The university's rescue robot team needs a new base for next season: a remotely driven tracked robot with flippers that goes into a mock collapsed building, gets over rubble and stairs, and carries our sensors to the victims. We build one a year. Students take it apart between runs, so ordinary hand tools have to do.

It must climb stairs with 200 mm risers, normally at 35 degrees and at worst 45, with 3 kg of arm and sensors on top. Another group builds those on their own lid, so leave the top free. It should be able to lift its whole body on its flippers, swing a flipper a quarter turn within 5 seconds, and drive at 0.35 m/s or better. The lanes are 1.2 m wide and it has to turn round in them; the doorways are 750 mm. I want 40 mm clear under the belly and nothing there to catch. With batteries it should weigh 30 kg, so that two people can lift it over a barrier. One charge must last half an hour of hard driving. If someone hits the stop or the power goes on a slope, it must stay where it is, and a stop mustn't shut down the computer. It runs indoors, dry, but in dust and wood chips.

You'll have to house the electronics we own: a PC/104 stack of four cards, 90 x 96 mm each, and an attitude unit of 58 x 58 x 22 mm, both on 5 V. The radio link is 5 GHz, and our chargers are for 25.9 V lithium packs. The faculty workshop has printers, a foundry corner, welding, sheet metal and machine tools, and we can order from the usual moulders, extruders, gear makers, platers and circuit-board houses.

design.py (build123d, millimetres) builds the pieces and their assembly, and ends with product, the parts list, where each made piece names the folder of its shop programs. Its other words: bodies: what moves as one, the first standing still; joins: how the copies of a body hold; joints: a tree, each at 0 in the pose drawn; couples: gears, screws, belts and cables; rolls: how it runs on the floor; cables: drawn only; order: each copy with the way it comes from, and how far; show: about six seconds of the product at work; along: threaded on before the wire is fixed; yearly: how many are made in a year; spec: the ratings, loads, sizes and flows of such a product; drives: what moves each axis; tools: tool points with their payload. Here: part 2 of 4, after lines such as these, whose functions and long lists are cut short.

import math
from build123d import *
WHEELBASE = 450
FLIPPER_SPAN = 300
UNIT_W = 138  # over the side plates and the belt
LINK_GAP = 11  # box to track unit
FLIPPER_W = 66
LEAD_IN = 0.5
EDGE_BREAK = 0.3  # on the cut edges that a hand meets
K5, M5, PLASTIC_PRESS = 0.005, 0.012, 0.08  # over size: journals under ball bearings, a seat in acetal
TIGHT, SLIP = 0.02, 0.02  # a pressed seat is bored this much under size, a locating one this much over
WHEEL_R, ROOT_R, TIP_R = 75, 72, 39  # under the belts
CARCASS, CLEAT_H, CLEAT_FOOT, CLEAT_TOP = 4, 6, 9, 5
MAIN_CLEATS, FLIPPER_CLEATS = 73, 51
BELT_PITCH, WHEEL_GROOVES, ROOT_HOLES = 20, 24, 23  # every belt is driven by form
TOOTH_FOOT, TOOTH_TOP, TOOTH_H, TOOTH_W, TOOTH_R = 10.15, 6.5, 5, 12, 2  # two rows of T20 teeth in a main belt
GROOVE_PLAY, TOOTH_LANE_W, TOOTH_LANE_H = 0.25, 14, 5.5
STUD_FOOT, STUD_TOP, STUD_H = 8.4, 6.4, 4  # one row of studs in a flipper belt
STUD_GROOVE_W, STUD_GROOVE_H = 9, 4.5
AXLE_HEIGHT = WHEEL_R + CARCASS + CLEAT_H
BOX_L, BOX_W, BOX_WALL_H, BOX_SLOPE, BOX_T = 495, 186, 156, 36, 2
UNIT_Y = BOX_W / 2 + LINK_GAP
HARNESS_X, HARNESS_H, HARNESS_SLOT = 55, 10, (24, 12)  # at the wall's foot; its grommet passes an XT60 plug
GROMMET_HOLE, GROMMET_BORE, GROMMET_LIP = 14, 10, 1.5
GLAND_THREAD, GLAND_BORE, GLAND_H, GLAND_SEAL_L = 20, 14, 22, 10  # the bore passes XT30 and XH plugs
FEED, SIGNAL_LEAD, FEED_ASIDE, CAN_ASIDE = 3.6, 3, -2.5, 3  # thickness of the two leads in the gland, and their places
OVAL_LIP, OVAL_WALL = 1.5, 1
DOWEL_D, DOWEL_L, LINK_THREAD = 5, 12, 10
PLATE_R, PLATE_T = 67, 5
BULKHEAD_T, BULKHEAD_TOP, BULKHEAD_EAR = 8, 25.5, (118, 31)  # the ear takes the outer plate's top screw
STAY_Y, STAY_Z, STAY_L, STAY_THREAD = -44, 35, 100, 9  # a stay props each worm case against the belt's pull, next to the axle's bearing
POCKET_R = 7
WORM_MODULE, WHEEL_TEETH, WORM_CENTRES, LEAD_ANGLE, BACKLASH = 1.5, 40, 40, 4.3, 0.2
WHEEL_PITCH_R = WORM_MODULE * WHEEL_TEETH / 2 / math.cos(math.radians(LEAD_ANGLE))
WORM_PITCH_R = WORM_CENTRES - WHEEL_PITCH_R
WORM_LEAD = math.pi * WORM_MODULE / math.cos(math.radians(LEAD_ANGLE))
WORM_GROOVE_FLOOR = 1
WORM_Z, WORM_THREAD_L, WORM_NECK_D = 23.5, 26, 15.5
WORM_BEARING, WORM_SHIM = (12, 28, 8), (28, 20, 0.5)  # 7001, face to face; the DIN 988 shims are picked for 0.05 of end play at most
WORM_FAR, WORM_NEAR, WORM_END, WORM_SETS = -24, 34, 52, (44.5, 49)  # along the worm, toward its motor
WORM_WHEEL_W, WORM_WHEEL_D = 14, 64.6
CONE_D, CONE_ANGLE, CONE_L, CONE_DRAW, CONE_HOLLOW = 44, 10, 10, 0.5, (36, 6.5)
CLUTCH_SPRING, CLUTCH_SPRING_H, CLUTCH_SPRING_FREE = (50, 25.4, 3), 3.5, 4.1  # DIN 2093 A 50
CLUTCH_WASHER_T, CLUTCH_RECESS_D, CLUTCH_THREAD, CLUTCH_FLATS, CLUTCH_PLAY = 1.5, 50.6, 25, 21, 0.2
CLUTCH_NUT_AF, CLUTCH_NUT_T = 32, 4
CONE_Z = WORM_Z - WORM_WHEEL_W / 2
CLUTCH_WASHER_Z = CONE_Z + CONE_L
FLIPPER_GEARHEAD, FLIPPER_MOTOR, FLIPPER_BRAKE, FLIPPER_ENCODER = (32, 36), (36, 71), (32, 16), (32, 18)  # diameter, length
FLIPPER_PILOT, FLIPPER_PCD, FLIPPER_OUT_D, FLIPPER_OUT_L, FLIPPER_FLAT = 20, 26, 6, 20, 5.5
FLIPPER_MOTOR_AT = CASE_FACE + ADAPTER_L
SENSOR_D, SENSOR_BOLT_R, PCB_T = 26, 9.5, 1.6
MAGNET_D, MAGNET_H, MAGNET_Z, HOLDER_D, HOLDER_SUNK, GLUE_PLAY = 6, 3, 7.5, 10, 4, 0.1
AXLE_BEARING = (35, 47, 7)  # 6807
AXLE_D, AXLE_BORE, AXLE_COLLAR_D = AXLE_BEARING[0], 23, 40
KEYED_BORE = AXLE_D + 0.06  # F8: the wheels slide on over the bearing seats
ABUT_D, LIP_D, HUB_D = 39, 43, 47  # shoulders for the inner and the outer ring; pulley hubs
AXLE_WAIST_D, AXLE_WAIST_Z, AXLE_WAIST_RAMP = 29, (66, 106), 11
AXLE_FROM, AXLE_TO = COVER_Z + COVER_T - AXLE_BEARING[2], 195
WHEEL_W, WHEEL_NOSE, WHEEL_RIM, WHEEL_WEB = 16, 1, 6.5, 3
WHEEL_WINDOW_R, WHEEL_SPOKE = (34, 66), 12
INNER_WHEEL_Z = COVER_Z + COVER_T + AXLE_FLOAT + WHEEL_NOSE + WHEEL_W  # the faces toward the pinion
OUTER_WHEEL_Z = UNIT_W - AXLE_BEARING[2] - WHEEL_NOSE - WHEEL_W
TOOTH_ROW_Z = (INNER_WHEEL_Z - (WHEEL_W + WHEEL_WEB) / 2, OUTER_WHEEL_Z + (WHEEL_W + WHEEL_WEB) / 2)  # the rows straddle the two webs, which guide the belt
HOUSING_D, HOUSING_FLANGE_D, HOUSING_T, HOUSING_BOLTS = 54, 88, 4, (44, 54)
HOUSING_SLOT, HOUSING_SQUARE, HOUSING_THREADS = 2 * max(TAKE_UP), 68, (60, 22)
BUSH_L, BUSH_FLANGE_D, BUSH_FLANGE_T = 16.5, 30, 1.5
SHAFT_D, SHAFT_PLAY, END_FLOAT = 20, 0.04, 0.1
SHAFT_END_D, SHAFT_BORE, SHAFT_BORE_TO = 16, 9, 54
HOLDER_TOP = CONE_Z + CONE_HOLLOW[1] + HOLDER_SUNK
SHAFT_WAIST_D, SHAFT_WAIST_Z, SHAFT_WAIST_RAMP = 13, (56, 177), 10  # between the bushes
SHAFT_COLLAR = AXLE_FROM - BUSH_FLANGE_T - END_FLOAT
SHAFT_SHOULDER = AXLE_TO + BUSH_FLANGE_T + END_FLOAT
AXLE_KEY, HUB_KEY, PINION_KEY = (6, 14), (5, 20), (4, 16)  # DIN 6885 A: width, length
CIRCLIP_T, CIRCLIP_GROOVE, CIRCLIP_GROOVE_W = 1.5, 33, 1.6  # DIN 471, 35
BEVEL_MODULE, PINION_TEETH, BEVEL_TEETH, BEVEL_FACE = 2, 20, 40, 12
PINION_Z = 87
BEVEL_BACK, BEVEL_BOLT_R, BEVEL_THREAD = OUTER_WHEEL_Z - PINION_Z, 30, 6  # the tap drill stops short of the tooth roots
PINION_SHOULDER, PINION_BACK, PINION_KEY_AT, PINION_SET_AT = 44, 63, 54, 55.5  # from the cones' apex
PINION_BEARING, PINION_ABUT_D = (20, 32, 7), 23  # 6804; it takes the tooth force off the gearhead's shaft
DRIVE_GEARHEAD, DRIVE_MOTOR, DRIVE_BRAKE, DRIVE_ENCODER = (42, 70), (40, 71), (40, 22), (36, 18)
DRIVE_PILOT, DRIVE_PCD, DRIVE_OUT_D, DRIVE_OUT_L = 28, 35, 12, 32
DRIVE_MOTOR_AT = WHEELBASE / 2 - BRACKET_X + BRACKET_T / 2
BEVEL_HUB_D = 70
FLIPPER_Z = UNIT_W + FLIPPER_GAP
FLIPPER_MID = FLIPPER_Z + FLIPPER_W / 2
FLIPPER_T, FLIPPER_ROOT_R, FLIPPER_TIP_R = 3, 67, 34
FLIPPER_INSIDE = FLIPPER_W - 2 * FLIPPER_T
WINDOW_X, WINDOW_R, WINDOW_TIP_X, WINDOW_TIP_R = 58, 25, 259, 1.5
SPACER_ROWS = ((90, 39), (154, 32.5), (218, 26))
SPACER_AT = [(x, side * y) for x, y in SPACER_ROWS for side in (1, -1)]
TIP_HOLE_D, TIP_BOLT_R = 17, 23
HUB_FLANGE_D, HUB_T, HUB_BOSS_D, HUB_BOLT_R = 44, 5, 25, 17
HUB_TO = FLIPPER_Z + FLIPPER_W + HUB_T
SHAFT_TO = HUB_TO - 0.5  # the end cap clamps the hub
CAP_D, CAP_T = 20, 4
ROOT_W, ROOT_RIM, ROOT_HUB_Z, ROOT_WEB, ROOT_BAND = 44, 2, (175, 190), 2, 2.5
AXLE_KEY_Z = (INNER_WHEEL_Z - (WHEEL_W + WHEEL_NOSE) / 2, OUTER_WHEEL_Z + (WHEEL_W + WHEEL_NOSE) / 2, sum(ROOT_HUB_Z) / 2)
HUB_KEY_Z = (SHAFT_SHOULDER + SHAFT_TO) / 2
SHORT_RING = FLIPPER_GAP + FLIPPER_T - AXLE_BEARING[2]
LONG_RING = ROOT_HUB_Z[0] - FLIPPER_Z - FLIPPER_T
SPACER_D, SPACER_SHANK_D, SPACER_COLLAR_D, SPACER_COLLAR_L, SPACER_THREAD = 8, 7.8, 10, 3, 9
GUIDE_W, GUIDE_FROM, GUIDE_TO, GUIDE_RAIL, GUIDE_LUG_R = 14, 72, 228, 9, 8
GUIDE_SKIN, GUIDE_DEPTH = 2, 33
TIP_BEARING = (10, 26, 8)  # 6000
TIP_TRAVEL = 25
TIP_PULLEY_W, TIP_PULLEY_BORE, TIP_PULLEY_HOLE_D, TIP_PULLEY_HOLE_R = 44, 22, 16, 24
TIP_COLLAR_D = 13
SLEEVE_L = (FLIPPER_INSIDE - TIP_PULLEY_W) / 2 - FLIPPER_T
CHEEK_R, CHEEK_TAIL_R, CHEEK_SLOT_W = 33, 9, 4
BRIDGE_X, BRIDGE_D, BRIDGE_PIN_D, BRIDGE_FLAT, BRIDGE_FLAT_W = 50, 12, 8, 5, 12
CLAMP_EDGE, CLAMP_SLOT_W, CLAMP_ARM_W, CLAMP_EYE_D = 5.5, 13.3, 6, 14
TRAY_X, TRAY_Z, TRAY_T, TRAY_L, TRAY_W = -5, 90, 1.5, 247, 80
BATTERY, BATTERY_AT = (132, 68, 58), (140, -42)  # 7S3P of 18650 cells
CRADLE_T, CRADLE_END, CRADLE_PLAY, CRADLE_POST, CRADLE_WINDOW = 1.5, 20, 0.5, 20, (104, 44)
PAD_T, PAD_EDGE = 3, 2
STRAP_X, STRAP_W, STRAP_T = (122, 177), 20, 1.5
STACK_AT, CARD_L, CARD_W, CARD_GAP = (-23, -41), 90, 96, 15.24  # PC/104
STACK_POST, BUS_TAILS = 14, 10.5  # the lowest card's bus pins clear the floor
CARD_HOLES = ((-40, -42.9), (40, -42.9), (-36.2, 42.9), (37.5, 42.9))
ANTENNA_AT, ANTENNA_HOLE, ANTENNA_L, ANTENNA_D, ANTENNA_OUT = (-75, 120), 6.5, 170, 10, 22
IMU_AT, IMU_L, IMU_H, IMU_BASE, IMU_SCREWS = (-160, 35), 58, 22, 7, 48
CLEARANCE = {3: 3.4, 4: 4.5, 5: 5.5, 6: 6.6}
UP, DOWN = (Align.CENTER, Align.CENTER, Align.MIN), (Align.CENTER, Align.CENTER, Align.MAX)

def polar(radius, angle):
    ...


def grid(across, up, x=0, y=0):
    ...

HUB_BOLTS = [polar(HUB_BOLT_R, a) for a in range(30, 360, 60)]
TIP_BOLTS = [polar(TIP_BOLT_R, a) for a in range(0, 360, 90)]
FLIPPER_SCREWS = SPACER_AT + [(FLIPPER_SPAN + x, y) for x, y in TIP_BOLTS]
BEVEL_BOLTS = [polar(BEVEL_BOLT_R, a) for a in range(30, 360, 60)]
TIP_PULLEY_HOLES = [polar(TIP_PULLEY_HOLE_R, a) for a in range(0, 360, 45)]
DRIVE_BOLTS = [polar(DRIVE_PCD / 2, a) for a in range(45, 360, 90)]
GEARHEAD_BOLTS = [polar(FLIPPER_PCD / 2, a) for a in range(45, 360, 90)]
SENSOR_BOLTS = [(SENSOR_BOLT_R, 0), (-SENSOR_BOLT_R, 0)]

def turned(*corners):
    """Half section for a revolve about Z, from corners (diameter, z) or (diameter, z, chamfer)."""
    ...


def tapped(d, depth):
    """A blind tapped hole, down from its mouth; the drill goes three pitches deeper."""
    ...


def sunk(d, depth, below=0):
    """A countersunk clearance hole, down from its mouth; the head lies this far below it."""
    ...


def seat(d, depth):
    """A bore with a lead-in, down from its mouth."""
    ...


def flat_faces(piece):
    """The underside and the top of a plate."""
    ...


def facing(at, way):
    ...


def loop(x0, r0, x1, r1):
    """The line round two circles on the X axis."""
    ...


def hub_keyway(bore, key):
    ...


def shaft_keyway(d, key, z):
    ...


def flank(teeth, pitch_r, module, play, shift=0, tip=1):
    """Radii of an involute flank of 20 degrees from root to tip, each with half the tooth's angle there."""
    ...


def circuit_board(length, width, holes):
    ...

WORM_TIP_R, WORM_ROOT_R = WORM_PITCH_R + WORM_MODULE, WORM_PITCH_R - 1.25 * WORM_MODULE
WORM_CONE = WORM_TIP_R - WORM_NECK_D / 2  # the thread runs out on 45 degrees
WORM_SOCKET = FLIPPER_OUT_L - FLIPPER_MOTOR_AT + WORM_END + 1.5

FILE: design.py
def worm_blank(stock=0):
    """The journals are turned with this stock a side and ground after hardening."""
    journal, far, half = WORM_BEARING[0] + K5 + 2 * stock, WORM_FAR - WORM_BEARING[2], WORM_THREAD_L / 2
    floor = WORM_END - WORM_SOCKET
    return turned((0, far), (journal, far, LEAD_IN + stock), (journal, WORM_FAR), (WORM_NECK_D, WORM_FAR), (WORM_NECK_D, -half), (2 * WORM_TIP_R, WORM_CONE - half), (2 * WORM_TIP_R, half - WORM_CONE),
                  (WORM_NECK_D, half), (WORM_NECK_D, WORM_NEAR), (journal, WORM_NEAR), (journal, WORM_END, LEAD_IN + stock), (FLIPPER_OUT_D, WORM_END, 0.3), (FLIPPER_OUT_D, floor),
                  (0, floor - 0.3 * FLIPPER_OUT_D))


def make_worm():
    """Single start, right hand; a groove faces the wheel at -y."""
    top = WORM_TIP_R + 0.3
    wide = WORM_GROOVE_FLOOR / 2 + (top - WORM_ROOT_R) * math.tan(math.radians(20))
    section = Plane.XZ * Face(Wire.make_polygon([(WORM_ROOT_R, -WORM_GROOVE_FLOOR / 2), (top, -wide), (top, wide), (WORM_ROOT_R, WORM_GROOVE_FLOOR / 2)]))
    groove = Solid.sweep(section, Edge.make_helix(WORM_LEAD, WORM_LEAD, WORM_PITCH_R), is_frenet=True)
    with BuildPart() as worm:
        revolve(worm_blank(), Axis.Z)
        for turn in range(-3, 5):
            add(Pos(0, 0, (turn - 0.75) * WORM_LEAD) * groove, mode=Mode.SUBTRACT)
        with Locations([facing((0, 0, z), (0, 1, 0)) for z in WORM_SETS]):
            Cylinder(1.5, WORM_BEARING[0], align=UP, mode=Mode.SUBTRACT)  # M3
    return worm.part


THROAT_R, HOB_R = WORM_PITCH_R - WORM_MODULE, WORM_PITCH_R + 1.25 * WORM_MODULE  # of the wheel's tips and roots, about the worm's axis


def cone_d(along):
    return CONE_D - 2 * along * math.tan(math.radians(CONE_ANGLE))


def throat_rise(z):
    """How far the teeth stand out at z from the wheel's middle, as they wrap round the worm."""
    return HOB_R - math.sqrt(HOB_R**2 - z**2)


def worm_wheel_blank():
    half, floor = WORM_WHEEL_W / 2, CONE_L - WORM_WHEEL_W / 2
    return turned((CONE_D, -half), (WORM_WHEEL_D, -half, 0.3), (WORM_WHEEL_D, half, 0.3), (CLUTCH_RECESS_D, half, 0.3), (CLUTCH_RECESS_D, floor), (cone_d(CONE_L), floor))


def tooth_gap(z):
    """Section of the gap between two teeth of the worm wheel."""
    rise, pitch = throat_rise(z), 360 / WHEEL_TEETH
    side = [(r, math.degrees(a)) for r, a in flank(WHEEL_TEETH, WHEEL_PITCH_R, WORM_MODULE, BACKLASH, rise, 1.3)]
    a, b = [Vector(polar(r, half)) for r, half in side], [Vector(polar(r, pitch - half)) for r, half in side]
    gap = Wire([Edge.make_spline(a), Edge.make_line(a[-1], b[-1]), Edge.make_spline(b[::-1]), Edge.make_line(b[0], a[0])])
    return Pos(0, 0, z) * Rot(0, 0, math.degrees(z * math.tan(math.radians(LEAD_ANGLE)) / WHEEL_PITCH_R)) * gap


def make_worm_wheel():
    """Throated, so that it meets the worm along lines: 350 MPa at 35 N m and 495 at the clutch's 70 (DIN 3996). Its bore is the clutch's cone."""
    space = Solid.make_loft([tooth_gap(k * (WORM_WHEEL_W + 0.4) / 6) for k in range(-3, 4)])
    with BuildPart() as wheel:
        revolve(worm_wheel_blank(), Axis.Z)
        Torus(WORM_CENTRES, THROAT_R, mode=Mode.SUBTRACT)
        with PolarLocations(0, WHEEL_TEETH):
            add(space, mode=Mode.SUBTRACT)
    return wheel.part


def make_clutch_washer():
    """Its flats keep the wheel's slip from the spring and the nut."""
    with BuildPart() as washer:
        Cylinder(CLUTCH_SPRING[0] / 2, CLUTCH_WASHER_T, align=UP)
        with BuildSketch():
            Circle((CLUTCH_THREAD + CLUTCH_PLAY) / 2)
            Rectangle(CLUTCH_FLATS + CLUTCH_PLAY, CONE_D, mode=Mode.INTERSECT)
        extrude(amount=CLUTCH_WASHER_T, mode=Mode.SUBTRACT)
    return washer.part


def make_clutch_nut():
    with BuildPart() as nut:
        with BuildSketch():
            RegularPolygon(CLUTCH_NUT_AF / 2, 6, major_radius=False)
            fillet(vertices(), 2)
        extrude(amount=CLUTCH_NUT_T)
        Hole(CLUTCH_THREAD / 2)  # M25 x 1
    return nut.part


CONE_TO = CLUTCH_WASHER_Z - CONE_DRAW


def shaft_blank():
    journal, (a, b), (hollow, deep) = SHAFT_D - SHAFT_PLAY, SHAFT_WAIST_Z, CONE_HOLLOW
    return turned((0, SHAFT_BORE_TO + 0.3 * SHAFT_BORE), (SHAFT_BORE, SHAFT_BORE_TO), (SHAFT_BORE, HOLDER_TOP), (HOLDER_D, HOLDER_TOP), (HOLDER_D, CONE_Z + deep),
                  (hollow, CONE_Z + deep), (hollow, CONE_Z, 0.3), (CONE_D, CONE_Z), (cone_d(CONE_TO - CONE_Z), CONE_TO),
                  (CLUTCH_THREAD, CONE_TO), (CLUTCH_THREAD, SHAFT_COLLAR, LEAD_IN), (journal, SHAFT_COLLAR),
                  (journal, a), (SHAFT_WAIST_D, a + SHAFT_WAIST_RAMP), (SHAFT_WAIST_D, b - SHAFT_WAIST_RAMP), (journal, b),
                  (journal, SHAFT_SHOULDER, LEAD_IN), (SHAFT_END_D, SHAFT_SHOULDER), (SHAFT_END_D, SHAFT_TO, 0.3), (0, SHAFT_TO))


def holder_blank():
    d, pocket = HOLDER_D - GLUE_PLAY / 2, MAGNET_D + GLUE_PLAY
    return turned((0, MAGNET_Z + MAGNET_H), (pocket, MAGNET_Z + MAGNET_H), (pocket, MAGNET_Z), (d, MAGNET_Z), (d, HOLDER_TOP, 0.3), (0, HOLDER_TOP))


def make_magnet_holder():
    """It keeps the steel shaft from shorting the magnet's field."""
    with BuildPart() as holder:
        revolve(holder_blank(), Axis.Z)
    return holder.part


SHAFT_THREAD = 13


def make_flipper_shaft():
    with BuildPart() as shaft:
        revolve(shaft_blank(), Axis.Z)
        add(shaft_keyway(SHAFT_END_D, HUB_KEY, HUB_KEY_Z), mode=Mode.SUBTRACT)
        with Locations([(side * (CLUTCH_FLATS + CLUTCH_THREAD) / 2, 0, CONE_TO) for side in (1, -1)]):
            Box(CLUTCH_THREAD, CLUTCH_THREAD, SHAFT_COLLAR - CONE_TO, align=UP, mode=Mode.SUBTRACT)  # flats for the clutch's washer
        with Locations((0, 0, SHAFT_TO)):
            add(tapped(6, SHAFT_THREAD), mode=Mode.SUBTRACT)
    return shaft.part


# ---------------------------------------------------------------- axles and pulleys

def axle_blank():
    groove, (a, b) = ROOT_HUB_Z[1], AXLE_WAIST_Z
    return turned((AXLE_BORE, AXLE_FROM, LEAD_IN), (AXLE_D, AXLE_FROM, LEAD_IN), (AXLE_D, INNER_WHEEL_Z), (AXLE_COLLAR_D, INNER_WHEEL_Z),
                  (AXLE_COLLAR_D, a), (AXLE_WAIST_D, a + AXLE_WAIST_RAMP), (AXLE_WAIST_D, b - AXLE_WAIST_RAMP), (AXLE_COLLAR_D, b), (AXLE_COLLAR_D, OUTER_WHEEL_Z, 0.3),
                  (AXLE_D, OUTER_WHEEL_Z), (AXLE_D, groove), (CIRCLIP_GROOVE, groove), (CIRCLIP_GROOVE, groove + CIRCLIP_GROOVE_W), (AXLE_D, groove + CIRCLIP_GROOVE_W),
                  (AXLE_D, AXLE_TO, LEAD_IN), (AXLE_BORE, AXLE_TO, LEAD_IN))


def make_hollow_axle():
    with BuildPart() as axle:
        revolve(axle_blank(), Axis.Z)
        add([shaft_keyway(AXLE_D, AXLE_KEY, z) for z in AXLE_KEY_Z], mode=Mode.SUBTRACT)
    return axle.part


def track_wheel_blank():
    top = WHEEL_W + WHEEL_NOSE
    return turned((KEYED_BORE, 0, LEAD_IN), (2 * WHEEL_R, 0, LEAD_IN), (2 * WHEEL_R, WHEEL_W, LEAD_IN), (ABUT_D, WHEEL_W), (ABUT_D, top), (KEYED_BORE, top, LEAD_IN))


def belt_tooth(play=0):
    """Section of a tooth that stands on y = 0, or with play that of its groove."""
    slope = (TOOTH_FOOT - TOOTH_TOP) / 2 / TOOTH_H
    half = [(TOOTH_FOOT / 2 + play + slope, -1), (TOOTH_TOP / 2 + play * (1 - slope), TOOTH_H + play)]
    tooth = Face(Wire.make_polygon(half + [(-x, y) for x, y in half[::-1]]))
    return tooth.fillet_2d(TOOTH_R + play, tooth.vertices().group_by(Axis.Y)[-1])


def make_track_wheel():
    """The grooves for the belt's teeth end at the web; the bevel wheel bolts to the flat face."""
    with BuildPart() as wheel:
        revolve(track_wheel_blank(), Axis.Z)
        with BuildSketch(Plane.XY.offset(WHEEL_WEB)):
            Circle(WHEEL_R - WHEEL_RIM)
            Circle(HUB_D / 2, mode=Mode.SUBTRACT)
            with PolarLocations(WHEEL_R, WHEEL_GROOVES):
                add(Rot(0, 0, 90) * belt_tooth(GROOVE_PLAY))
        extrude(amount=WHEEL_W, mode=Mode.SUBTRACT)
        with BuildSketch() as windows:
            Circle(WHEEL_WINDOW_R[1])
            Circle(WHEEL_WINDOW_R[0], mode=Mode.SUBTRACT)
            with PolarLocations(WHEEL_R / 2, len(BEVEL_BOLTS), 30):
                Rectangle(WHEEL_R, WHEEL_SPOKE, mode=Mode.SUBTRACT)
            fillet([v for v in windows.vertices() if abs(v.Y) > 1], POCKET_R)
        extrude(amount=WHEEL_WEB, mode=Mode.SUBTRACT)
        with Locations(BEVEL_BOLTS):
            Hole(CLEARANCE[4] / 2)
        add(hub_keyway(AXLE_D, AXLE_KEY), mode=Mode.SUBTRACT)
    return wheel.part


def stud_groove(radius):
    floor = 2 * (radius - STUD_GROOVE_H)
    return (2 * radius, -STUD_GROOVE_W / 2), (floor, -STUD_GROOVE_W / 2), (floor, STUD_GROOVE_W / 2), (2 * radius, STUD_GROOVE_W / 2)


ROOT_POCKET_R = ROOT_R - ROOT_BAND


def root_pulley_blank():
    a, b = (z - FLIPPER_MID for z in ROOT_HUB_Z)
    half, inside = ROOT_W / 2, 2 * (ROOT_R - ROOT_RIM)
    return turned((KEYED_BORE, a, LEAD_IN), (inside, a), (inside, -half), (2 * ROOT_R, -half, LEAD_IN), (2 * ROOT_R, half, LEAD_IN), (inside, half), (inside, b), (KEYED_BORE, b, LEAD_IN))


def make_root_pulley():
    """The belt's studs enter the holes in its rim, and push dirt through them."""
    with BuildPart() as pulley:
        revolve(root_pulley_blank(), Axis.Z)
        with BuildSketch(Plane.XY.offset(ROOT_HUB_Z[1] - FLIPPER_MID - ROOT_WEB)):
            Circle(ROOT_POCKET_R)
            Circle(HUB_D / 2, mode=Mode.SUBTRACT)
        extrude(amount=-ROOT_W, mode=Mode.SUBTRACT)
        with PolarLocations(ROOT_R, ROOT_HOLES):
            Cylinder(STUD_GROOVE_W / 2, 2 * STUD_GROOVE_H, rotation=(0, 90, 0), mode=Mode.SUBTRACT)
        add(hub_keyway(AXLE_D, AXLE_KEY), mode=Mode.SUBTRACT)
    return pulley.part


def housing_blank():
    body, deep, bore = HOUSING_D - 0.05, -AXLE_BEARING[2], AXLE_BEARING[1] - TIGHT
    return turned((bore, deep, LEAD_IN), (body, deep, LEAD_IN), (body, 0), (HOUSING_FLANGE_D, 0), (HOUSING_FLANGE_D, HOUSING_T, LEAD_IN), (LIP_D, HOUSING_T, LEAD_IN), (LIP_D, 0), (bore, 0))


def make_bearing_housing():
    """On a side plate it is clamped through the slots; on a flipper it is held by the tapped holes."""
    with BuildPart() as housing:
        revolve(housing_blank(), Axis.Z)
        with BuildSketch():
            Circle(HOUSING_FLANGE_D)
            Rectangle(HOUSING_SQUARE, HOUSING_SQUARE, mode=Mode.SUBTRACT)
            with Locations(grid(*HOUSING_BOLTS)):
                SlotCenterToCenter(HOUSING_SLOT, CLEARANCE[4])
            with Locations(grid(*HOUSING_THREADS)):
                Circle(1.5)  # M3
        extrude(amount=HOUSING_T, mode=Mode.SUBTRACT)
    return housing.part


def ring_blank(bore, outside, length):
    return turned((bore + 0.1, 0, 0.3), (outside, 0), (outside, length), (bore + 0.1, length, 0.3))


def sleeve(*size):
    with BuildPart() as ring:
        revolve(ring_blank(*size), Axis.Z)
    return ring.part


def make_short_ring():
    return sleeve(AXLE_D, ABUT_D, SHORT_RING)


def make_long_ring():
    return sleeve(AXLE_D, ABUT_D, LONG_RING)


# ---------------------------------------------------------------- flipper

def flipper_outline():
    with BuildSketch() as outline:
        add(Face(loop(0, FLIPPER_ROOT_R, FLIPPER_SPAN, FLIPPER_TIP_R)))
        add(Face(loop(WINDOW_X, WINDOW_R, WINDOW_TIP_X, WINDOW_TIP_R)), mode=Mode.SUBTRACT)
        with Locations((FLIPPER_SPAN, 0)):
            Circle(TIP_HOLE_D / 2, mode=Mode.SUBTRACT)
    return outline.sketch


def flipper_plate(bore, bore_mouth, root_screws=()):
    """The countersinks are on the +z face."""
    with BuildPart() as plate:
        extrude(flipper_outline(), FLIPPER_T, dir=(0, 0, 1))
        chamfer([edge for face in flat_faces(plate) for edge in face.edges()], EDGE_BREAK)
        with Locations(bore_mouth):
            add(seat(bore, FLIPPER_T), mode=Mode.SUBTRACT)
        with Locations([(x, y, FLIPPER_T) for x, y in (*FLIPPER_SCREWS, *root_screws)]):
            add(sunk(3, FLIPPER_T), mode=Mode.SUBTRACT)
    return plate.part


def make_flipper_outer_plate():
    with BuildPart() as plate:
        add(flipper_plate(HUB_BOSS_D, Pos(0, 0, FLIPPER_T)))
        with Locations(HUB_BOLTS):
            Hole(CLEARANCE[4] / 2)
    return plate.part


def make_flipper_inner_plate():
    return flipper_plate(HOUSING_D, facing((0, 0, 0), (0, 0, -1)), grid(*HOUSING_THREADS))


def hub_blank():
    boss, inner = HUB_BOSS_D - 0.03, SHAFT_SHOULDER - HUB_TO + HUB_T
    return turned((SHAFT_END_D, inner, LEAD_IN), (boss, inner, LEAD_IN), (boss, 0), (HUB_FLANGE_D, 0), (HUB_FLANGE_D, HUB_T, LEAD_IN), (SHAFT_END_D, HUB_T, 0.3))


def make_flipper_hub():
    with BuildPart() as hub:
        revolve(hub_blank(), Axis.Z)
        with Locations(HUB_BOLTS):
            Cylinder(2, HUB_T, align=UP, mode=Mode.SUBTRACT)  # M4
        add(hub_keyway(SHAFT_END_D, HUB_KEY), mode=Mode.SUBTRACT)
    return hub.part


def end_cap_blank():
    return turned((CLEARANCE[6], 0), (CAP_D, 0), (CAP_D, CAP_T, LEAD_IN), (CLEARANCE[6], CAP_T))


def make_end_cap():
    with BuildPart() as cap:
        revolve(end_cap_blank(), Axis.Z)
        with Locations((0, 0, CAP_T)):
            add(sunk(6, CAP_T), mode=Mode.SUBTRACT)
    return cap.part


def spacer_blank():
    half, d = FLIPPER_INSIDE / 2, SPACER_D + PLASTIC_PRESS
    collar = -GUIDE_W / 2 - SPACER_COLLAR_L
    return turned((0, -half), (SPACER_SHANK_D, -half, 0.3), (SPACER_SHANK_D, collar), (SPACER_COLLAR_D, collar), (SPACER_COLLAR_D, -GUIDE_W / 2), (d, -GUIDE_W / 2), (d, GUIDE_W / 2),
                  (SPACER_SHANK_D, GUIDE_W / 2 + 1), (SPACER_SHANK_D, half, 0.3), (0, half))


def make_flipper_spacer():
    """Its middle is knurled for the guide frame."""
    half = FLIPPER_INSIDE / 2
    with BuildPart() as spacer:
        revolve(spacer_blank(), Axis.Z)
        with Locations(facing((0, 0, -half), (0, 0, -1)), Pos(0, 0, half)):
            add(tapped(3, SPACER_THREAD), mode=Mode.SUBTRACT)
    return spacer.part


def belt_line(x, below=0):
    """Height of the flipper belt's upper run at x, or of a line that far below it."""
    lean = math.asin((ROOT_R - TIP_R) / FLIPPER_SPAN)
    return (ROOT_R - below - x * math.sin(lean)) / math.cos(lean)


def belt_band(x0, x1, below, side):
    return [(x0, side * belt_line(x0)), (x1, side * belt_line(x1)), (x1, side * belt_line(x1, below)), (x0, side * belt_line(x0, below))][::-side]


GUIDE_WEB_X = SPACER_ROWS[-1][0]


def make_guide_frame():
    """Two grooved rails under the belt's runs, tied by the web that takes the tension screw."""
    with BuildPart() as guide:
        with BuildSketch() as outline:
            for side in (1, -1):
                Polygon(*belt_band(GUIDE_FROM, GUIDE_TO, GUIDE_RAIL, side), align=None)
                for x, y in SPACER_ROWS[:-1]:
                    SlotCenterPoint((x, side * (y + 5)), (x, side * y), 2 * GUIDE_LUG_R)
                    with Locations((x, side * (y + belt_line(x, GUIDE_RAIL / 2)) / 2)):
                        Rectangle(2 * GUIDE_LUG_R, belt_line(x, GUIDE_RAIL / 2) - y)
            with Locations((GUIDE_WEB_X - GUIDE_LUG_R, 0)):
                Rectangle(GUIDE_TO - GUIDE_WEB_X + GUIDE_LUG_R, 2 * belt_line(GUIDE_WEB_X, GUIDE_RAIL / 2), align=(Align.MIN, Align.CENTER))
            fillet([v for v in outline.vertices() if GUIDE_FROM + 1 < v.X < GUIDE_TO - 1 and abs(abs(v.Y) - belt_line(v.X, GUIDE_RAIL)) < 0.01], 4.5)
        extrude(amount=GUIDE_W / 2, both=True)
        with BuildSketch(Plane.XY.offset(GUIDE_W / 2)) as skin:  # closes each rail's outer side
            for side in (1, -1):
                Polygon(*belt_band(GUIDE_FROM, GUIDE_TO, GUIDE_DEPTH, side), align=None)
            add(outline.sketch)
            fillet([v for v in skin.vertices() if abs(v.X - GUIDE_WEB_X + GUIDE_LUG_R) < 0.01], 4.5)
        extrude(amount=-GUIDE_SKIN)
        with Locations([facing((x, y, -GUIDE_W / 2), (0, 0, -1)) for x, y in SPACER_AT]):
            add(seat(SPACER_D, GUIDE_W), mode=Mode.SUBTRACT)
        with BuildSketch():
            for side in (1, -1):
                Polygon(*belt_band(GUIDE_FROM, GUIDE_TO, STUD_GROOVE_H, side), align=None)
        extrude(amount=STUD_GROOVE_W / 2, both=True, mode=Mode.SUBTRACT)
        with Locations(facing((GUIDE_TO, 0, 0), (1, 0, 0))):
            Cylinder(3, 2 * (GUIDE_TO - GUIDE_WEB_X), align=DOWN, mode=Mode.SUBTRACT)  # M6
    return guide.part


CHEEK_BORES = ((0, TIP_BEARING[0] - TIGHT), (-BRIDGE_X, BRIDGE_PIN_D - TIGHT))


def make_cheek():
    with BuildPart() as cheek:
        with BuildSketch():
            add(Face(loop(-BRIDGE_X, CHEEK_TAIL_R, 0, CHEEK_R)))
            with Locations(TIP_BOLTS):
                SlotCenterToCenter(TIP_TRAVEL, CHEEK_SLOT_W, mode=Mode.SUBTRACT)
        extrude(amount=FLIPPER_T)
        for x, d in CHEEK_BORES:
            with Locations(facing((x, 0, 0), (0, 0, -1))):
                add(seat(d, FLIPPER_T), mode=Mode.SUBTRACT)
    return cheek.part


def make_clamp_plate():
    """Its eye hangs on a spacer, which keeps the threads in line with the flipper plate's holes."""
    eye = Vector(SPACER_ROWS[-1]) - Vector(FLIPPER_SPAN, 0)
    with BuildPart() as clamp:
        with BuildSketch():
            RectangleRounded(*[math.sqrt(2) * TIP_BOLT_R + 2 * CLAMP_EDGE] * 2, CLAMP_EDGE, rotation=45)
            SlotCenterPoint((eye + Vector(0, TIP_BOLT_R)) / 2, eye, CLAMP_ARM_W)
            with Locations(eye):
                Circle(CLAMP_EYE_D / 2)
                Circle(SPACER_D / 2 + 0.05, mode=Mode.SUBTRACT)
            SlotCenterToCenter(TIP_TRAVEL, CLAMP_SLOT_W, mode=Mode.SUBTRACT)
            with Locations(TIP_BOLTS):
                Circle(1.5, mode=Mode.SUBTRACT)  # M3
        extrude(amount=FLIPPER_T)
    return clamp.part


def pin_blank(end_d, middle_d, middle_l):
    half, d = FLIPPER_INSIDE / 2, end_d + K5
    return turned((0, -half), (d, -half, LEAD_IN), (d, -middle_l / 2), (middle_d, -middle_l / 2), (middle_d, middle_l / 2), (d, middle_l / 2), (d, half, LEAD_IN), (0, half))

def tip_axle_blank():
    return pin_blank(TIP_BEARING[0], TIP_COLLAR_D, TIP_PULLEY_W - 2 * TIP_BEARING[2])


def make_tip_axle():
    with BuildPart() as axle:
        revolve(tip_axle_blank(), Axis.Z)
    return axle.part


def bridge_blank():
    return pin_blank(BRIDGE_PIN_D, BRIDGE_D, FLIPPER_INSIDE - 2 * FLIPPER_T)


def make_bridge():
    with BuildPart() as bridge:
        revolve(bridge_blank(), Axis.Z)
        with Locations((-BRIDGE_FLAT - BRIDGE_D / 2, 0, 0)):
            Box(BRIDGE_D, BRIDGE_D, BRIDGE_FLAT_W, mode=Mode.SUBTRACT)  # the tension screw bears here
    return bridge.part


def make_tip_sleeve():
    return sleeve(TIP_BEARING[0], TIP_COLLAR_D, SLEEVE_L)


def tip_pulley_blank():
    half, floor, d = TIP_PULLEY_W / 2, TIP_PULLEY_W / 2 - TIP_BEARING[2], TIP_BEARING[1] - PLASTIC_PRESS
    return turned((TIP_PULLEY_BORE, -floor), (d, -floor), (d, -half, LEAD_IN), (2 * TIP_R, -half, 1), *stud_groove(TIP_R), (2 * TIP_R, half, 1), (d, half, LEAD_IN), (d, floor), (TIP_PULLEY_BORE, floor))


def make_tip_pulley():
    with BuildPart() as pulley:
        revolve(tip_pulley_blank(), Axis.Z)
        with Locations(TIP_PULLEY_HOLES):
            Hole(TIP_PULLEY_HOLE_D / 2)
    return pulley.part


# ---------------------------------------------------------------- bought units

def spaced(path, count, start=0):
    """Places at even steps along a closed path, the first half a step on from start."""
    steps = [(start + (k + 0.5) / count) % 1 for k in range(count)]
    return [Location(path @ s, math.degrees(math.atan2((path % s).Y, (path % s).X))) for s in steps]


def cleated_belt(x0, r0, x1, r1, width, cleats, lug, rows, pockets_round):
    """The lugs' pitch is measured at the cords, which lie a little way into the carcass."""
    deep = pockets_round * BELT_PITCH / (2 * math.pi) - r0
    inside, cords, back = (loop(x0, r0 + out, x1, r1 + out) for out in (0, deep, CARCASS))
    cleat = Face(Wire.make_polygon([(-CLEAT_FOOT / 2, 1), (-CLEAT_TOP / 2, -CLEAT_H), (CLEAT_TOP / 2, -CLEAT_H), (CLEAT_FOOT / 2, 1)]))
    lugs = spaced(cords, round(cords.length / BELT_PITCH), cords.param_at_point((x0 - r0 - deep, 0, 0)))
    with BuildPart() as belt:
        with BuildSketch():
            add(Face(back))
            with Locations(spaced(back, cleats)):
                add(cleat)
            add(Face(inside), mode=Mode.SUBTRACT)
        extrude(amount=width)
        with Locations([place * Pos(0, deep, z) for place in lugs for z in rows]):
            add(lug)
    return belt.part


def make_main_belt():
    """69 teeth: twice the wheelbase and the 24 of a wheel. It opens at a hinge joint with pull-out pins; it is drawn endless"""
    tooth = Solid.extrude(Pos(0, 0, -TOOTH_W / 2) * belt_tooth(), (0, 0, TOOTH_W))
    return cleated_belt(-WHEELBASE / 2, WHEEL_R, WHEELBASE / 2, WHEEL_R, UNIT_W, MAIN_CLEATS, tooth, TOOTH_ROW_Z, WHEEL_GROOVES)


def make_flipper_belt():
    stud = Rot(-90, 0, 0) * Solid.revolve(turned((0, -1), (STUD_FOOT, -1), (STUD_FOOT, 0), (STUD_TOP, STUD_H), (0, STUD_H)), 360, Axis.Z)
    return cleated_belt(0, ROOT_R, FLIPPER_SPAN, TIP_R, FLIPPER_W, FLIPPER_CLEATS, stud, [FLIPPER_W / 2], ROOT_HOLES)


def make_clutch_spring():
    """Drawn as fitted, pressed down from CLUTCH_SPRING_FREE."""
    outside, bore, t = CLUTCH_SPRING
    with BuildPart() as spring:
        revolve(turned((outside, 0), (outside, t), (bore + 1, CLUTCH_SPRING_H), (bore, CLUTCH_SPRING_H), (bore, CLUTCH_SPRING_H - t), (outside - 1, 0)), Axis.Z)
    return spring.part


def bevel_blank(teeth, mate, bore, hub, back, phase):
    """A straight bevel gear with its cones' apex at the origin."""
    cone, reach = math.atan(teeth / mate), BEVEL_MODULE * math.hypot(teeth, mate) / 2
    toe, virtual = 1 - BEVEL_FACE / reach, reach * math.tan(cone)
    at = lambda out, across=0, k=1: Vector(reach * math.sin(cone) + out * math.cos(cone), across, reach * math.cos(cone) - out * math.sin(cone)) * k
    corner = lambda p: (2 * p.X, p.Z)
    half_pitch = math.pi * math.cos(cone) / teeth
    side = [(r * math.cos(half_pitch - a) - virtual, r * math.sin(half_pitch - a)) for r, a in flank(teeth / math.cos(cone), virtual, BEVEL_MODULE, 0.25)]
    side = [side[k] for k in (0, 1, 3, 5)] + [(BEVEL_MODULE + 0.5, side[-1][1] + 0.3)]
    small, large = ([at(o, w, k) for o, w in side] + [at(o, -w, k) for o, w in side[::-1]] for k in (toe - 0.03, 1.03))
    walls = [(small[k - 1], small[k], large[k], large[k - 1]) for k in range(len(small))]
    gap = Solid(Shell([Face(Wire.make_polygon(wall)) for wall in (small, large, *walls)]))
    heel, front = at(-1.75 * BEVEL_MODULE), at(-1.75 * BEVEL_MODULE, k=toe)
    with BuildPart() as gear:
        revolve(turned((bore, front.Z), corner(front), corner(at(BEVEL_MODULE, k=toe)), corner(at(BEVEL_MODULE)), corner(heel), (hub, heel.Z), (hub, back, LEAD_IN), (bore, back, LEAD_IN)), Axis.Z)
        with PolarLocations(0, teeth, phase * 360 / teeth):
            add(gap, mode=Mode.SUBTRACT)
    return gear.part


def make_bevel_wheel():
    with BuildPart() as wheel:
        add(bevel_blank(BEVEL_TEETH, PINION_TEETH, AXLE_COLLAR_D, BEVEL_HUB_D, BEVEL_BACK, 0))
        with Locations([(x, y, BEVEL_BACK) for x, y in BEVEL_BOLTS]):
            Cylinder(2, BEVEL_THREAD, align=DOWN, mode=Mode.SUBTRACT)
    return wheel.part


def make_bevel_pinion():
    with BuildPart() as pinion:
        add(bevel_blank(PINION_TEETH, BEVEL_TEETH, DRIVE_OUT_D, PINION_ABUT_D, PINION_SHOULDER, 0.5))
        journal, root = PINION_BEARING[0] + M5, PINION_SHOULDER - 1
        revolve(turned((DRIVE_OUT_D, root), (journal, root), (journal, PINION_BACK, LEAD_IN), (DRIVE_OUT_D, PINION_BACK, LEAD_IN)), Axis.Z)
        add(hub_keyway(DRIVE_OUT_D, PINION_KEY), mode=Mode.SUBTRACT)
        with Locations(facing((0, 0, PINION_SET_AT), (0, 1, 0))):
            Cylinder(2, journal, align=UP, mode=Mode.SUBTRACT)  # M4
    return pinion.part


def gearhead(size, pilot, bolts, thread, shaft):
    with BuildPart() as head:
        revolve(turned((0, -size[1]), (size[0], -size[1], LEAD_IN), (size[0], 0, LEAD_IN), (pilot, 0), (pilot, 2, 0.3), (shaft + 0.1, 2), (shaft + 0.1, -10), (0, -10)), Axis.Z)
        with Locations(bolts):
            Cylinder(thread / 2, 2 * thread, align=DOWN, mode=Mode.SUBTRACT)
    return head.part


def motor_can(size):
    with BuildPart() as can:
        revolve(turned((0, -size[1]), (size[0], -size[1], 1), (size[0], -size[1] + 12), (size[0] - 1, -size[1] + 12), (size[0] - 1, -size[1] + 13), (size[0], -size[1] + 13), (size[0], 0, 1), (0, 0)), Axis.Z)
    return can.part


SOCKET_Y, SOCKET_DEEP = 6, 1.5


def encoder_cap(size):
    """Its two sockets take the motor's and the encoder's lead."""
    with BuildPart() as cap:
        Cylinder(size[0] / 2, size[1], align=DOWN)
        fillet(cap.edges().group_by(Axis.Z)[0], 2)
        with Locations((0, SOCKET_Y, -size[1]), (0, -SOCKET_Y, -size[1])):
            Box(12, 6, SOCKET_DEEP, align=UP, mode=Mode.SUBTRACT)
    return cap.part


def motor_brake(size):
    """Springs close it on the motor's rear shaft; its lead leaves at the side."""
    with BuildPart() as brake:
        Cylinder(size[0] / 2, size[1], align=DOWN)
        chamfer(brake.edges().filter_by(GeomType.CIRCLE), LEAD_IN)
    return brake.part


def make_drive_gearhead():
    return gearhead(DRIVE_GEARHEAD, DRIVE_PILOT, DRIVE_BOLTS, 4, DRIVE_OUT_D)


def make_flipper_gearhead():
    return gearhead(FLIPPER_GEARHEAD, FLIPPER_PILOT, GEARHEAD_BOLTS, 3, FLIPPER_OUT_D)


def make_drive_output():
    with BuildPart() as shaft:
        revolve(turned((0, -10), (DRIVE_OUT_D, -10), (DRIVE_OUT_D, DRIVE_OUT_L, LEAD_IN), (0, DRIVE_OUT_L)), Axis.Z)
        add(shaft_keyway(DRIVE_OUT_D, PINION_KEY, DRIVE_MOTOR_AT - PINION_KEY_AT), mode=Mode.SUBTRACT)
    return shaft.part


def make_flipper_output():
    with BuildPart() as shaft:
        revolve(turned((0, -10), (FLIPPER_OUT_D, -10), (FLIPPER_OUT_D, FLIPPER_OUT_L, 0.3), (0, FLIPPER_OUT_L)), Axis.Z)
        with Locations((0, FLIPPER_FLAT, FLIPPER_OUT_L)):
            Box(FLIPPER_OUT_D, FLIPPER_OUT_D, 14, align=DOWN, mode=Mode.SUBTRACT)
    return shaft.part


def bearing_rings(size, parting, race=0):
    """Outer ring with its seals and balls, and inner ring; where it takes thrust, the balls are drawn into their race."""
    bore, outside, width = size
    groove = lambda d: [(d, width / 2 - race), (d - 2 * race, width / 2), (d, width / 2 + race)] if race else []
    with BuildPart() as outer:
        revolve(turned((parting + 0.2, 0.3), (outside - 4, 0.3), (outside - 4, 0), (outside, 0, 0.3), (outside, width, 0.3), (outside - 4, width), (outside - 4, width - 0.3), (parting + 0.2, width - 0.3),
                       *groove(parting + 0.2)[::-1]), Axis.Z)
    with BuildPart() as inner:
        revolve(turned((bore, 0, 0.3), (parting, 0), *groove(parting), (parting, width), (bore, width, 0.3)), Axis.Z)
    return outer.part, inner.part


def make_bush():
    with BuildPart() as bush:
        revolve(turned((SHAFT_D, BUSH_FLANGE_T - BUSH_L), (AXLE_BORE, BUSH_FLANGE_T - BUSH_L, LEAD_IN), (AXLE_BORE, 0), (BUSH_FLANGE_D, 0), (BUSH_FLANGE_D, BUSH_FLANGE_T), (SHAFT_D, BUSH_FLANGE_T, LEAD_IN)), Axis.Z)
    return bush.part


def parallel_key(key):
    with BuildPart() as part:
        with BuildSketch():
            SlotOverall(key[1], key[0])
        extrude(amount=key[0])
    return part.part


CIRCLIP_LUG = 5.6  # height of the lugs, across the ring
CIRCLIP_B = 3.9  # ring's width opposite the gap
CIRCLIP_HOLE = 2.5  # plier holes
CIRCLIP_WIDE = 5.0  # width of a lug, along the ring
CIRCLIP_GAP = 5.0  # gap between the lugs, fitted


def make_circlip_ring():
    inner = CIRCLIP_GROOVE / 2  # it sits on the groove's floor
    across = CIRCLIP_GAP / 2 + CIRCLIP_WIDE / 2  # from the middle to a plier hole
    with BuildPart() as ring:
        with BuildSketch() as flat:
            with Locations((0, 0.2 * CIRCLIP_B)):
                Circle(inner + 0.8 * CIRCLIP_B)  # off centre: the ring thins towards its lugs
            with Locations((-across, -0.6 * inner), (across, -0.6 * inner)):
                Rectangle(CIRCLIP_WIDE, inner + CIRCLIP_LUG, align=(Align.CENTER, Align.MAX))
            Circle(inner + CIRCLIP_LUG, mode=Mode.INTERSECT)
            Circle(inner, mode=Mode.SUBTRACT)
            Rectangle(CIRCLIP_GAP, inner + 2 * CIRCLIP_LUG, align=(Align.CENTER, Align.MAX), mode=Mode.SUBTRACT)
            fillet(flat.vertices(), 0.15 * CIRCLIP_B)
            down = math.sqrt((inner + CIRCLIP_LUG - CIRCLIP_HOLE) ** 2 - across**2)
            with Locations((-across, -down), (across, -down)):
                Circle(CIRCLIP_HOLE / 2, mode=Mode.SUBTRACT)  # for the pliers
        extrude(amount=CIRCLIP_T)
    return ring.part


def screw(head, d, length):
    """ISO 4762 "cap", ISO 7380 "button", ISO 10642 "sunk", ISO 4026 "set" or ISO 4017 "hex"."""
    across, high, key = {"cap": {3: (5.5, 3, 2.5), 4: (7, 4, 3), 6: (10, 6, 5)}, "button": {3: (5.7, 1.65, 2), 4: (7.6, 2.2, 2.5), 5: (9.5, 2.75, 3), 6: (10.5, 3.3, 4)},
                         "sunk": {3: (6.72, 0, 2), 4: (8.96, 0, 2.5), 5: (11.2, 0, 3), 6: (13.44, 0, 4)}, "set": {3: (3, 0, 1.5), 4: (4, 0, 2)},
                         "hex": {4: (7, 2.8, 0), 5: (8, 3.5, 0), 6: (10, 4, 0)}}[head][d]
    crown = {"cap": [(d, 0), (across, 0), (across, high, 0.1 * d)], "button": [(d, 0), (across, 0), (across, 0.15 * high), (0.85 * across, 0.55 * high), (0.5 * across, high)],
             "sunk": [(d, (d - across) / 2), (across, 0)], "set": [(d, 0)], "hex": [(d, 0), (d, high)]}[head]
    with BuildPart() as part:
        revolve(turned((0, -length), (d, -length, 0.1 * d), *crown, (0, high)), Axis.Z)
        with BuildSketch(Plane.XY.offset(high)):
            RegularPolygon((key or across) / 2, 6, major_radius=False)
        extrude(amount=-0.45 * d if key else -high, mode=Mode.SUBTRACT if key else Mode.ADD)
    return part.part


def tube(outside, bore, length):
    with BuildPart() as part:
        Cylinder(outside / 2, length, align=UP)
        if bore:
            Hole(bore / 2)
    return part.part


def hex_nut(d, across, high, collar=0):
    """ISO 4032, or with a collar ISO 7040."""
    with BuildPart() as nut:
        with BuildSketch():
            RegularPolygon(across / 2, 6, major_radius=False)
        extrude(amount=high)
        Cylinder(0.45 * across, high + collar, align=UP)
        Hole(d / 2)
    return nut.part


def make_stay():
    with BuildPart() as rod:
        revolve(turned((0, -STAY_L), (5, -STAY_L, LEAD_IN), (5, 0), (0, 0)), Axis.Z)
    return rod.part


def make_dowel():
    with BuildPart() as pin:
        revolve(turned((0, 0), (DOWEL_D, 0, LEAD_IN), (DOWEL_D, DOWEL_L, LEAD_IN), (0, DOWEL_L)), Axis.Z)
    return pin.part


def hex_standoff(length):
    with BuildPart() as post:
        with BuildSketch():
            RegularPolygon(2.75, 6, major_radius=False, rotation=30)
        extrude(amount=length)
        Cylinder(1.5, 6, align=DOWN)
        with Locations((0, 0, length)):
            Cylinder(1.5, 6, align=DOWN, mode=Mode.SUBTRACT)
    return post.part


def grommet(hole, bore, panel):
    lip = hole + 2 * GROMMET_LIP
    with BuildPart() as ring:
        revolve(turned((bore, -GROMMET_LIP, 0.5), (lip, -GROMMET_LIP, 1), (lip, 0), (hole, 0), (hole, panel), (lip, panel), (lip, panel + GROMMET_LIP, 1), (bore, panel + GROMMET_LIP, 0.5)), Axis.Z)
    return ring.part


def make_oval_grommet():
    length, width = HARNESS_SLOT
    with BuildPart() as ring:
        for z, thickness, lip in ((-OVAL_LIP, OVAL_LIP, OVAL_LIP), (0, BOX_T, 0), (BOX_T, OVAL_LIP, OVAL_LIP)):
            with BuildSketch(Plane.XY.offset(z)):
                SlotOverall(length + 2 * lip, width + 2 * lip)
                SlotOverall(length - 2 * OVAL_WALL, width - 2 * OVAL_WALL, mode=Mode.SUBTRACT)
            extrude(amount=thickness)
    return ring.part


def make_cable_clip():
    with BuildPart() as clip:
        Box(12, 12, 1.5, align=UP)
        Box(5, 6, LINK_GAP / 2 + 2.5, align=UP)
        with Locations(facing((0, 0, LINK_GAP / 2), (1, 0, 0))):
            Cylinder(1.5, 5, mode=Mode.SUBTRACT)
        with Locations((0, 0, LINK_GAP / 2)):
            Box(5, 1.8, 3, align=UP, mode=Mode.SUBTRACT)
    return clip.part


def make_gland():
    with BuildPart() as gland:
        revolve(turned((0, -8), (GLAND_THREAD, -8, 0.5), (GLAND_THREAD, 5.5), (25, 5.5), (25, GLAND_H - 4), (19, GLAND_H), (0, GLAND_H)), Axis.Z)
        with BuildSketch():
            RegularPolygon(12, 6, major_radius=False)
        extrude(amount=3.5)
        Hole(GLAND_BORE / 2)
    return gland.part


def make_gland_seal():
    """It is slit, and goes round the two leads once their plugs are through."""
    with BuildPart() as seal:
        with BuildSketch(Plane.XY.offset(GLAND_H)):
            Circle(GLAND_BORE / 2)
            with Locations((FEED_ASIDE, 0)):
                SlotOverall(2 * FEED, FEED, rotation=90, mode=Mode.SUBTRACT)
            with Locations((CAN_ASIDE, 0)):
                Circle(SIGNAL_LEAD / 2, mode=Mode.SUBTRACT)
        extrude(amount=-GLAND_SEAL_L)
    return seal.part


SMA_D, SMA_AF, SMA_OUT, SMA_IN, SMA_NUT = 6.35, 8, 9, 10, 2  # RP-SMA, 1/4-36


def make_antenna_socket():
    with BuildPart() as socket:
        with BuildSketch(Plane.XY.offset(-BOX_T)):
            RegularPolygon(SMA_AF / 2, 6, major_radius=False)
        extrude(amount=-SMA_NUT)
        revolve(turned((0, -SMA_IN), (4, -SMA_IN), (4, -BOX_T), (SMA_D, -BOX_T), (SMA_D, SMA_OUT, 0.3), (0, SMA_OUT)), Axis.Z)
    return socket.part


def make_antenna():
    foot = SMA_NUT + 2
    with BuildPart() as antenna:
        revolve(turned((0, SMA_OUT), (SMA_D, SMA_OUT), (SMA_D, foot), (ANTENNA_D, foot), (ANTENNA_D, ANTENNA_OUT, 1), (0, ANTENNA_OUT)), Axis.Z)
        with Locations(facing((0, 0, ANTENNA_OUT - ANTENNA_D / 2 - 1), (1, 0, 0))):
            Cone(0.4 * ANTENNA_D, 0.3 * ANTENNA_D, ANTENNA_L, align=UP)
        fillet(antenna.edges().sort_by(Axis.X)[-1], 2)
    return antenna.part


def make_angle_sensor():
    """The chip looks through the case's floor at the magnet."""
    with BuildPart() as sensor:
        Cylinder(SENSOR_D / 2, PCB_T, align=DOWN)
        with Locations(SENSOR_BOLTS):
            Hole(1.6)
        Box(6, 5.3, 1.5, align=UP)
        with Locations((0, 0, -PCB_T)):
            Box(8, 8, 8, align=DOWN)
    return sensor.part


def make_battery():
    with BuildPart() as battery:
        Box(*BATTERY, align=UP)
        fillet(battery.edges(), 3)
    return battery.part


def make_strap():
    height = CRADLE_T + PAD_T + BATTERY[2]
    with BuildPart() as strap:
        with BuildSketch(Plane.YZ):
            with Locations((0, height / 2)):
                RectangleRounded(BATTERY[1] + 2 * STRAP_T, height + 2 * STRAP_T, STRAP_T)
                Rectangle(BATTERY[1], height, mode=Mode.SUBTRACT)
        extrude(amount=STRAP_W / 2, both=True)
    return strap.part


ISA_BUS, PCI_BUS = (-5, -35, 70, 8), (0, 42, 60, 8)


def card(*parts, buses=(ISA_BUS, PCI_BUS), bus=CARD_GAP):
    """A card with its stacking connectors and its parts (x, y, length, width, height)."""
    with BuildPart() as board:
        add(circuit_board(CARD_L, CARD_W, CARD_HOLES))
        for x, y, length, width, height in (*((*place, bus) for place in buses), *parts):
            with Locations((x, y, PCB_T)):
                Box(length, width, height, align=UP)
    return board.part


CARD_PLUG_X, CARD_PLUG_L, CARD_PLUG_H = 41, 8, 8


def card_plugs(side, *ys):
    return [(side * CARD_PLUG_X, y, CARD_PLUG_L, 12, CARD_PLUG_H) for y in ys]


CAN_PLUG_Y, PROCESSOR_PLUG_Y, INPUT_PLUG_Y, COAX_PLUG_Y = (-7, 10), 20, 3, -20


def make_radio_card():
    return card((0, 0, 60, 51, 6), *card_plugs(1, COAX_PLUG_Y))


def make_can_card():
    """It has no PCI connector, so it is the last of the stack."""
    with BuildPart() as board:
        add(card((0, 10, 18, 8, 3), (0, -12, 18, 8, 3), *card_plugs(1, *CAN_PLUG_Y), *card_plugs(-1, 20), buses=[ISA_BUS]))
        with Locations(ISA_BUS[:2]):
            Box(*ISA_BUS[2:], BUS_TAILS, align=DOWN)
    return board.part


def make_video_card():
    return card((-10, 0, 27, 27, 2.5), (18, 10, 12, 22, 1.5), *card_plugs(-1, -15))


def make_processor_card():
    return card(*card_plugs(1, PROCESSOR_PLUG_Y, INPUT_PLUG_Y), *card_plugs(-1, PROCESSOR_PLUG_Y, -15), bus=9)


def make_heat_sink():
    with BuildPart() as sink:
        Box(70, 62, 3, align=UP)
        with GridLocations(5.2, 0, 14, 1):
            Box(1.6, 62, 13, align=UP)
        with Locations((0, 10, 5)):
            Box(41, 41, 10, align=UP, mode=Mode.SUBTRACT)
            Box(40, 40, 10, align=UP)
            Cylinder(19, 10, align=UP, mode=Mode.SUBTRACT)
            Cylinder(9, 9, align=UP)
            with PolarLocations(13, 9):
                Box(10, 1, 7, rotation=(0, 0, 25), align=UP)
    return sink.part


def make_attitude_unit():
    with BuildPart() as unit:
        with BuildSketch():
            RectangleRounded(IMU_L, IMU_L, 6)
        extrude(amount=IMU_BASE)
        with BuildSketch():
            RectangleRounded(IMU_L, 38, 6)
        extrude(amount=IMU_H)
        fillet(unit.edges().group_by(Axis.Z)[-1], 4)
        with Locations(facing((IMU_L / 2, 0, IMU_H / 2), (1, 0, 0))):
            Cylinder(5, 3, align=UP)
        with Locations((0, IMU_SCREWS / 2), (0, -IMU_SCREWS / 2)):
            Cylinder(CLEARANCE[3] / 2, IMU_BASE, align=UP, mode=Mode.SUBTRACT)
    return unit.part


STOP_D = 16  # threaded body in the hole
STOP_COLLAR = 20  # collar diameter
STOP_COLLAR_H = 5  # collar height
STOP_HEAD = 30  # mushroom head diameter
STOP_HEAD_H = 14  # head height
STOP_RISE = 27  # head's top above the panel
STOP_TRAVEL = 4  # travel to the latch
STOP_PANEL = BOX_T  # panel thickness that it is drawn for
STOP_MAX_PANEL = 3.5  # thickest panel
STOP_NUT = 20  # fixing ring diameter
STOP_NUT_H = 4  # fixing ring height
STOP_DEEP = 28  # depth behind the panel's front, without solder tabs
STOP_BLOCK_W = 8.8  # width of one contact block
STOP_BLOCK_L = 17.8  # length of the contact blocks
STOP_BLOCKS = 2  # contact blocks side by side
STOP_TERM_W = 2.8  # solder tab's width
STOP_TERM_T = 0.5  # solder tab's thickness
STOP_TERM_L = 6  # solder tab's length


def make_stop_body():
    with BuildPart() as body:
        Cylinder(STOP_COLLAR / 2, STOP_COLLAR_H, align=(Align.CENTER, Align.CENTER, Align.MIN))
        fillet(body.edges().group_by(Axis.Z)[-1], 1.2)
        Cylinder(STOP_D / 2, STOP_MAX_PANEL + STOP_NUT_H + 2, rotation=(180, 0, 0), align=(Align.CENTER, Align.CENTER, Align.MIN))
        with Locations((0, 0, STOP_COLLAR_H)):
            Cylinder(0.41 * STOP_D + 0.15, 2 * STOP_TRAVEL + 2, mode=Mode.SUBTRACT)  # the head's stem slides here
    return body.part


def make_stop_head():
    with BuildPart() as head:
        with Locations((0, 0, STOP_RISE - STOP_HEAD_H / 2)):
            Cylinder(STOP_HEAD / 2, STOP_HEAD_H)
        fillet(head.edges().group_by(Axis.Z)[-1], 0.5 * STOP_HEAD_H)
        fillet(head.edges().group_by(Axis.Z)[0], 1.5)
        with Locations((0, 0, STOP_COLLAR_H - 0.8)):
            Cylinder(0.41 * STOP_D, STOP_RISE - STOP_COLLAR_H - 2, align=(Align.CENTER, Align.CENTER, Align.MIN))
        with BuildSketch(Plane.XY.offset(STOP_RISE)):  # arrows that show the way to turn
            for a in (0, 120, 240):
                SlotArc(CenterArc((0, 0), 0.19 * STOP_HEAD, a, 60), 0.035 * STOP_HEAD)
                with Locations(Location((0.19 * STOP_HEAD * math.cos(math.radians(a)), 0.19 * STOP_HEAD * math.sin(math.radians(a)), 0), (0, 0, a + 30))):
                    RegularPolygon(0.07 * STOP_HEAD, 3)
        extrude(amount=-0.7, mode=Mode.SUBTRACT)
    return head.part


def make_stop_nut():
    with BuildPart() as nut:
        with Locations((0, 0, -STOP_PANEL - STOP_NUT_H / 2)):
            Cylinder(STOP_NUT / 2, STOP_NUT_H)
            with PolarLocations(STOP_NUT / 2, 12):
                Cylinder(0.05 * STOP_NUT, STOP_NUT_H, mode=Mode.SUBTRACT)
            Cylinder(STOP_D / 2, STOP_NUT_H, mode=Mode.SUBTRACT)
    return nut.part


def make_stop_contacts():
    top = -STOP_MAX_PANEL - STOP_NUT_H - 2
    with BuildPart() as contacts:
        with Locations((0, 0, top - 3)):
            Box(STOP_COLLAR, STOP_COLLAR, 6)  # coupling on the body's end
        fillet(contacts.edges().filter_by(Axis.Z), 2)
        with Locations((0, 0, (top - 6 - STOP_DEEP) / 2)):
            with GridLocations(STOP_BLOCK_W, 0, STOP_BLOCKS, 1):
                Box(STOP_BLOCK_W - 0.3, STOP_BLOCK_L, STOP_DEEP + top - 6)
        with Locations((0, 0, -STOP_DEEP - STOP_TERM_L / 2)):
            with GridLocations(STOP_BLOCK_W, STOP_BLOCK_L - 1.6 * STOP_TERM_W, STOP_BLOCKS, 2):
                Box(STOP_TERM_W, STOP_TERM_T, STOP_TERM_L)
    return contacts.part


ROCKER_DEEP, ROCKER_TAB_X = 17, 2


def make_rocker():
    with BuildPart() as switch:
        Box(19, 12.7, 11, align=DOWN)
        Box(21, 15, 2, align=UP)
        with BuildSketch(Plane.XZ):
            Polygon((-8.3, 2), (8.3, 2), (8.3, 5), (-8.3, 3), align=None)
        extrude(amount=5, both=True)
        with Locations((ROCKER_TAB_X, 0, -11), (-ROCKER_TAB_X, 0, -11)):
            Box(0.8, 4.8, ROCKER_DEEP - 11, align=DOWN)
    return switch.part


# ---------------------------------------------------------------- where things stand

FLIP = Rot(180, 0, 0)
LEFT_UNIT = Location(Plane((0, -UNIT_Y, AXLE_HEIGHT), x_dir=(1, 0, 0), z_dir=(0, -1, 0)))
UNITS = [LEFT_UNIT, Rot(0, 0, 180) * LEFT_UNIT]  # one design, turned end for end
CORNERS = ["rear left", "front left", "front right", "rear right"]  # in each unit the driven end comes first
ENDS = [u * Pos(e * WHEELBASE / 2, 0, 0) for u in UNITS for e in (1, -1)]
ARMS = [u * Rot(0, 0, turn) * Pos(WHEELBASE / 2, 0, 0) for u in UNITS for turn in (0, 180)]
IDLER_TURN = 172.3  # where an idler's grooves and its root pulley's holes both meet their belts
PULLEYS = [a * Rot(0, 0, turn) for a, turn in zip(ARMS, (0, IDLER_TURN) * 2)]
TIPS = [a * Pos(FLIPPER_SPAN, 0, FLIPPER_MID) for a in ARMS]
TIP_SIDES = [t * side for t in TIPS for side in (Pos(), FLIP)]
WORMS = [u * Pos(e * WHEELBASE / 2, WORM_CENTRES, WORM_Z) * Rot(0, -90 * e, 0) for u in UNITS for e in (1, -1)]
FLIPPER_MOTORS = [w * Pos(0, 0, FLIPPER_MOTOR_AT) * Rot(0, 180, 0) for w in WORMS]
PINIONS = [u * Pos(WHEELBASE / 2, 0, PINION_Z) * Rot(0, -90, 0) for u in UNITS]
DRIVE_MOTORS = [p * Pos(0, 0, DRIVE_MOTOR_AT) * FLIP for p in PINIONS]
ACROSS = Rot(0, -90, 0)  # x becomes the unit's Z
TRAYS = [u * Pos(TRAY_X, BULKHEAD_TOP, TRAY_Z) * Rot(-90, 0, 0) for u in UNITS]
SLIDERS = [u * Pos(0, -PLATE_R, 0) * Rot(90, 0, 0) for u in UNITS]
HOUSINGS = [a * Pos(0, 0, UNIT_W) for a in ARMS] + [a * Pos(0, 0, FLIPPER_Z + FLIPPER_T) for a in ARMS]
AXLE_BEARINGS = [a * Pos(0, 0, AXLE_FROM) for a in ARMS] + [h * Pos(0, 0, -AXLE_BEARING[2]) for h in HOUSINGS]
WORM_BEARINGS = [w * Pos(0, 0, z) for w in WORMS for z in (WORM_FAR - WORM_BEARING[2], WORM_NEAR)]
TIP_BEARINGS = [s * Pos(0, 0, TIP_PULLEY_W / 2 - TIP_BEARING[2]) for s in TIP_SIDES]
FLIPPER_FACES = [a * Pos(0, 0, FLIPPER_MID) * side * Pos(0, 0, FLIPPER_W / 2) for a in ARMS for side in (Pos(), FLIP)]
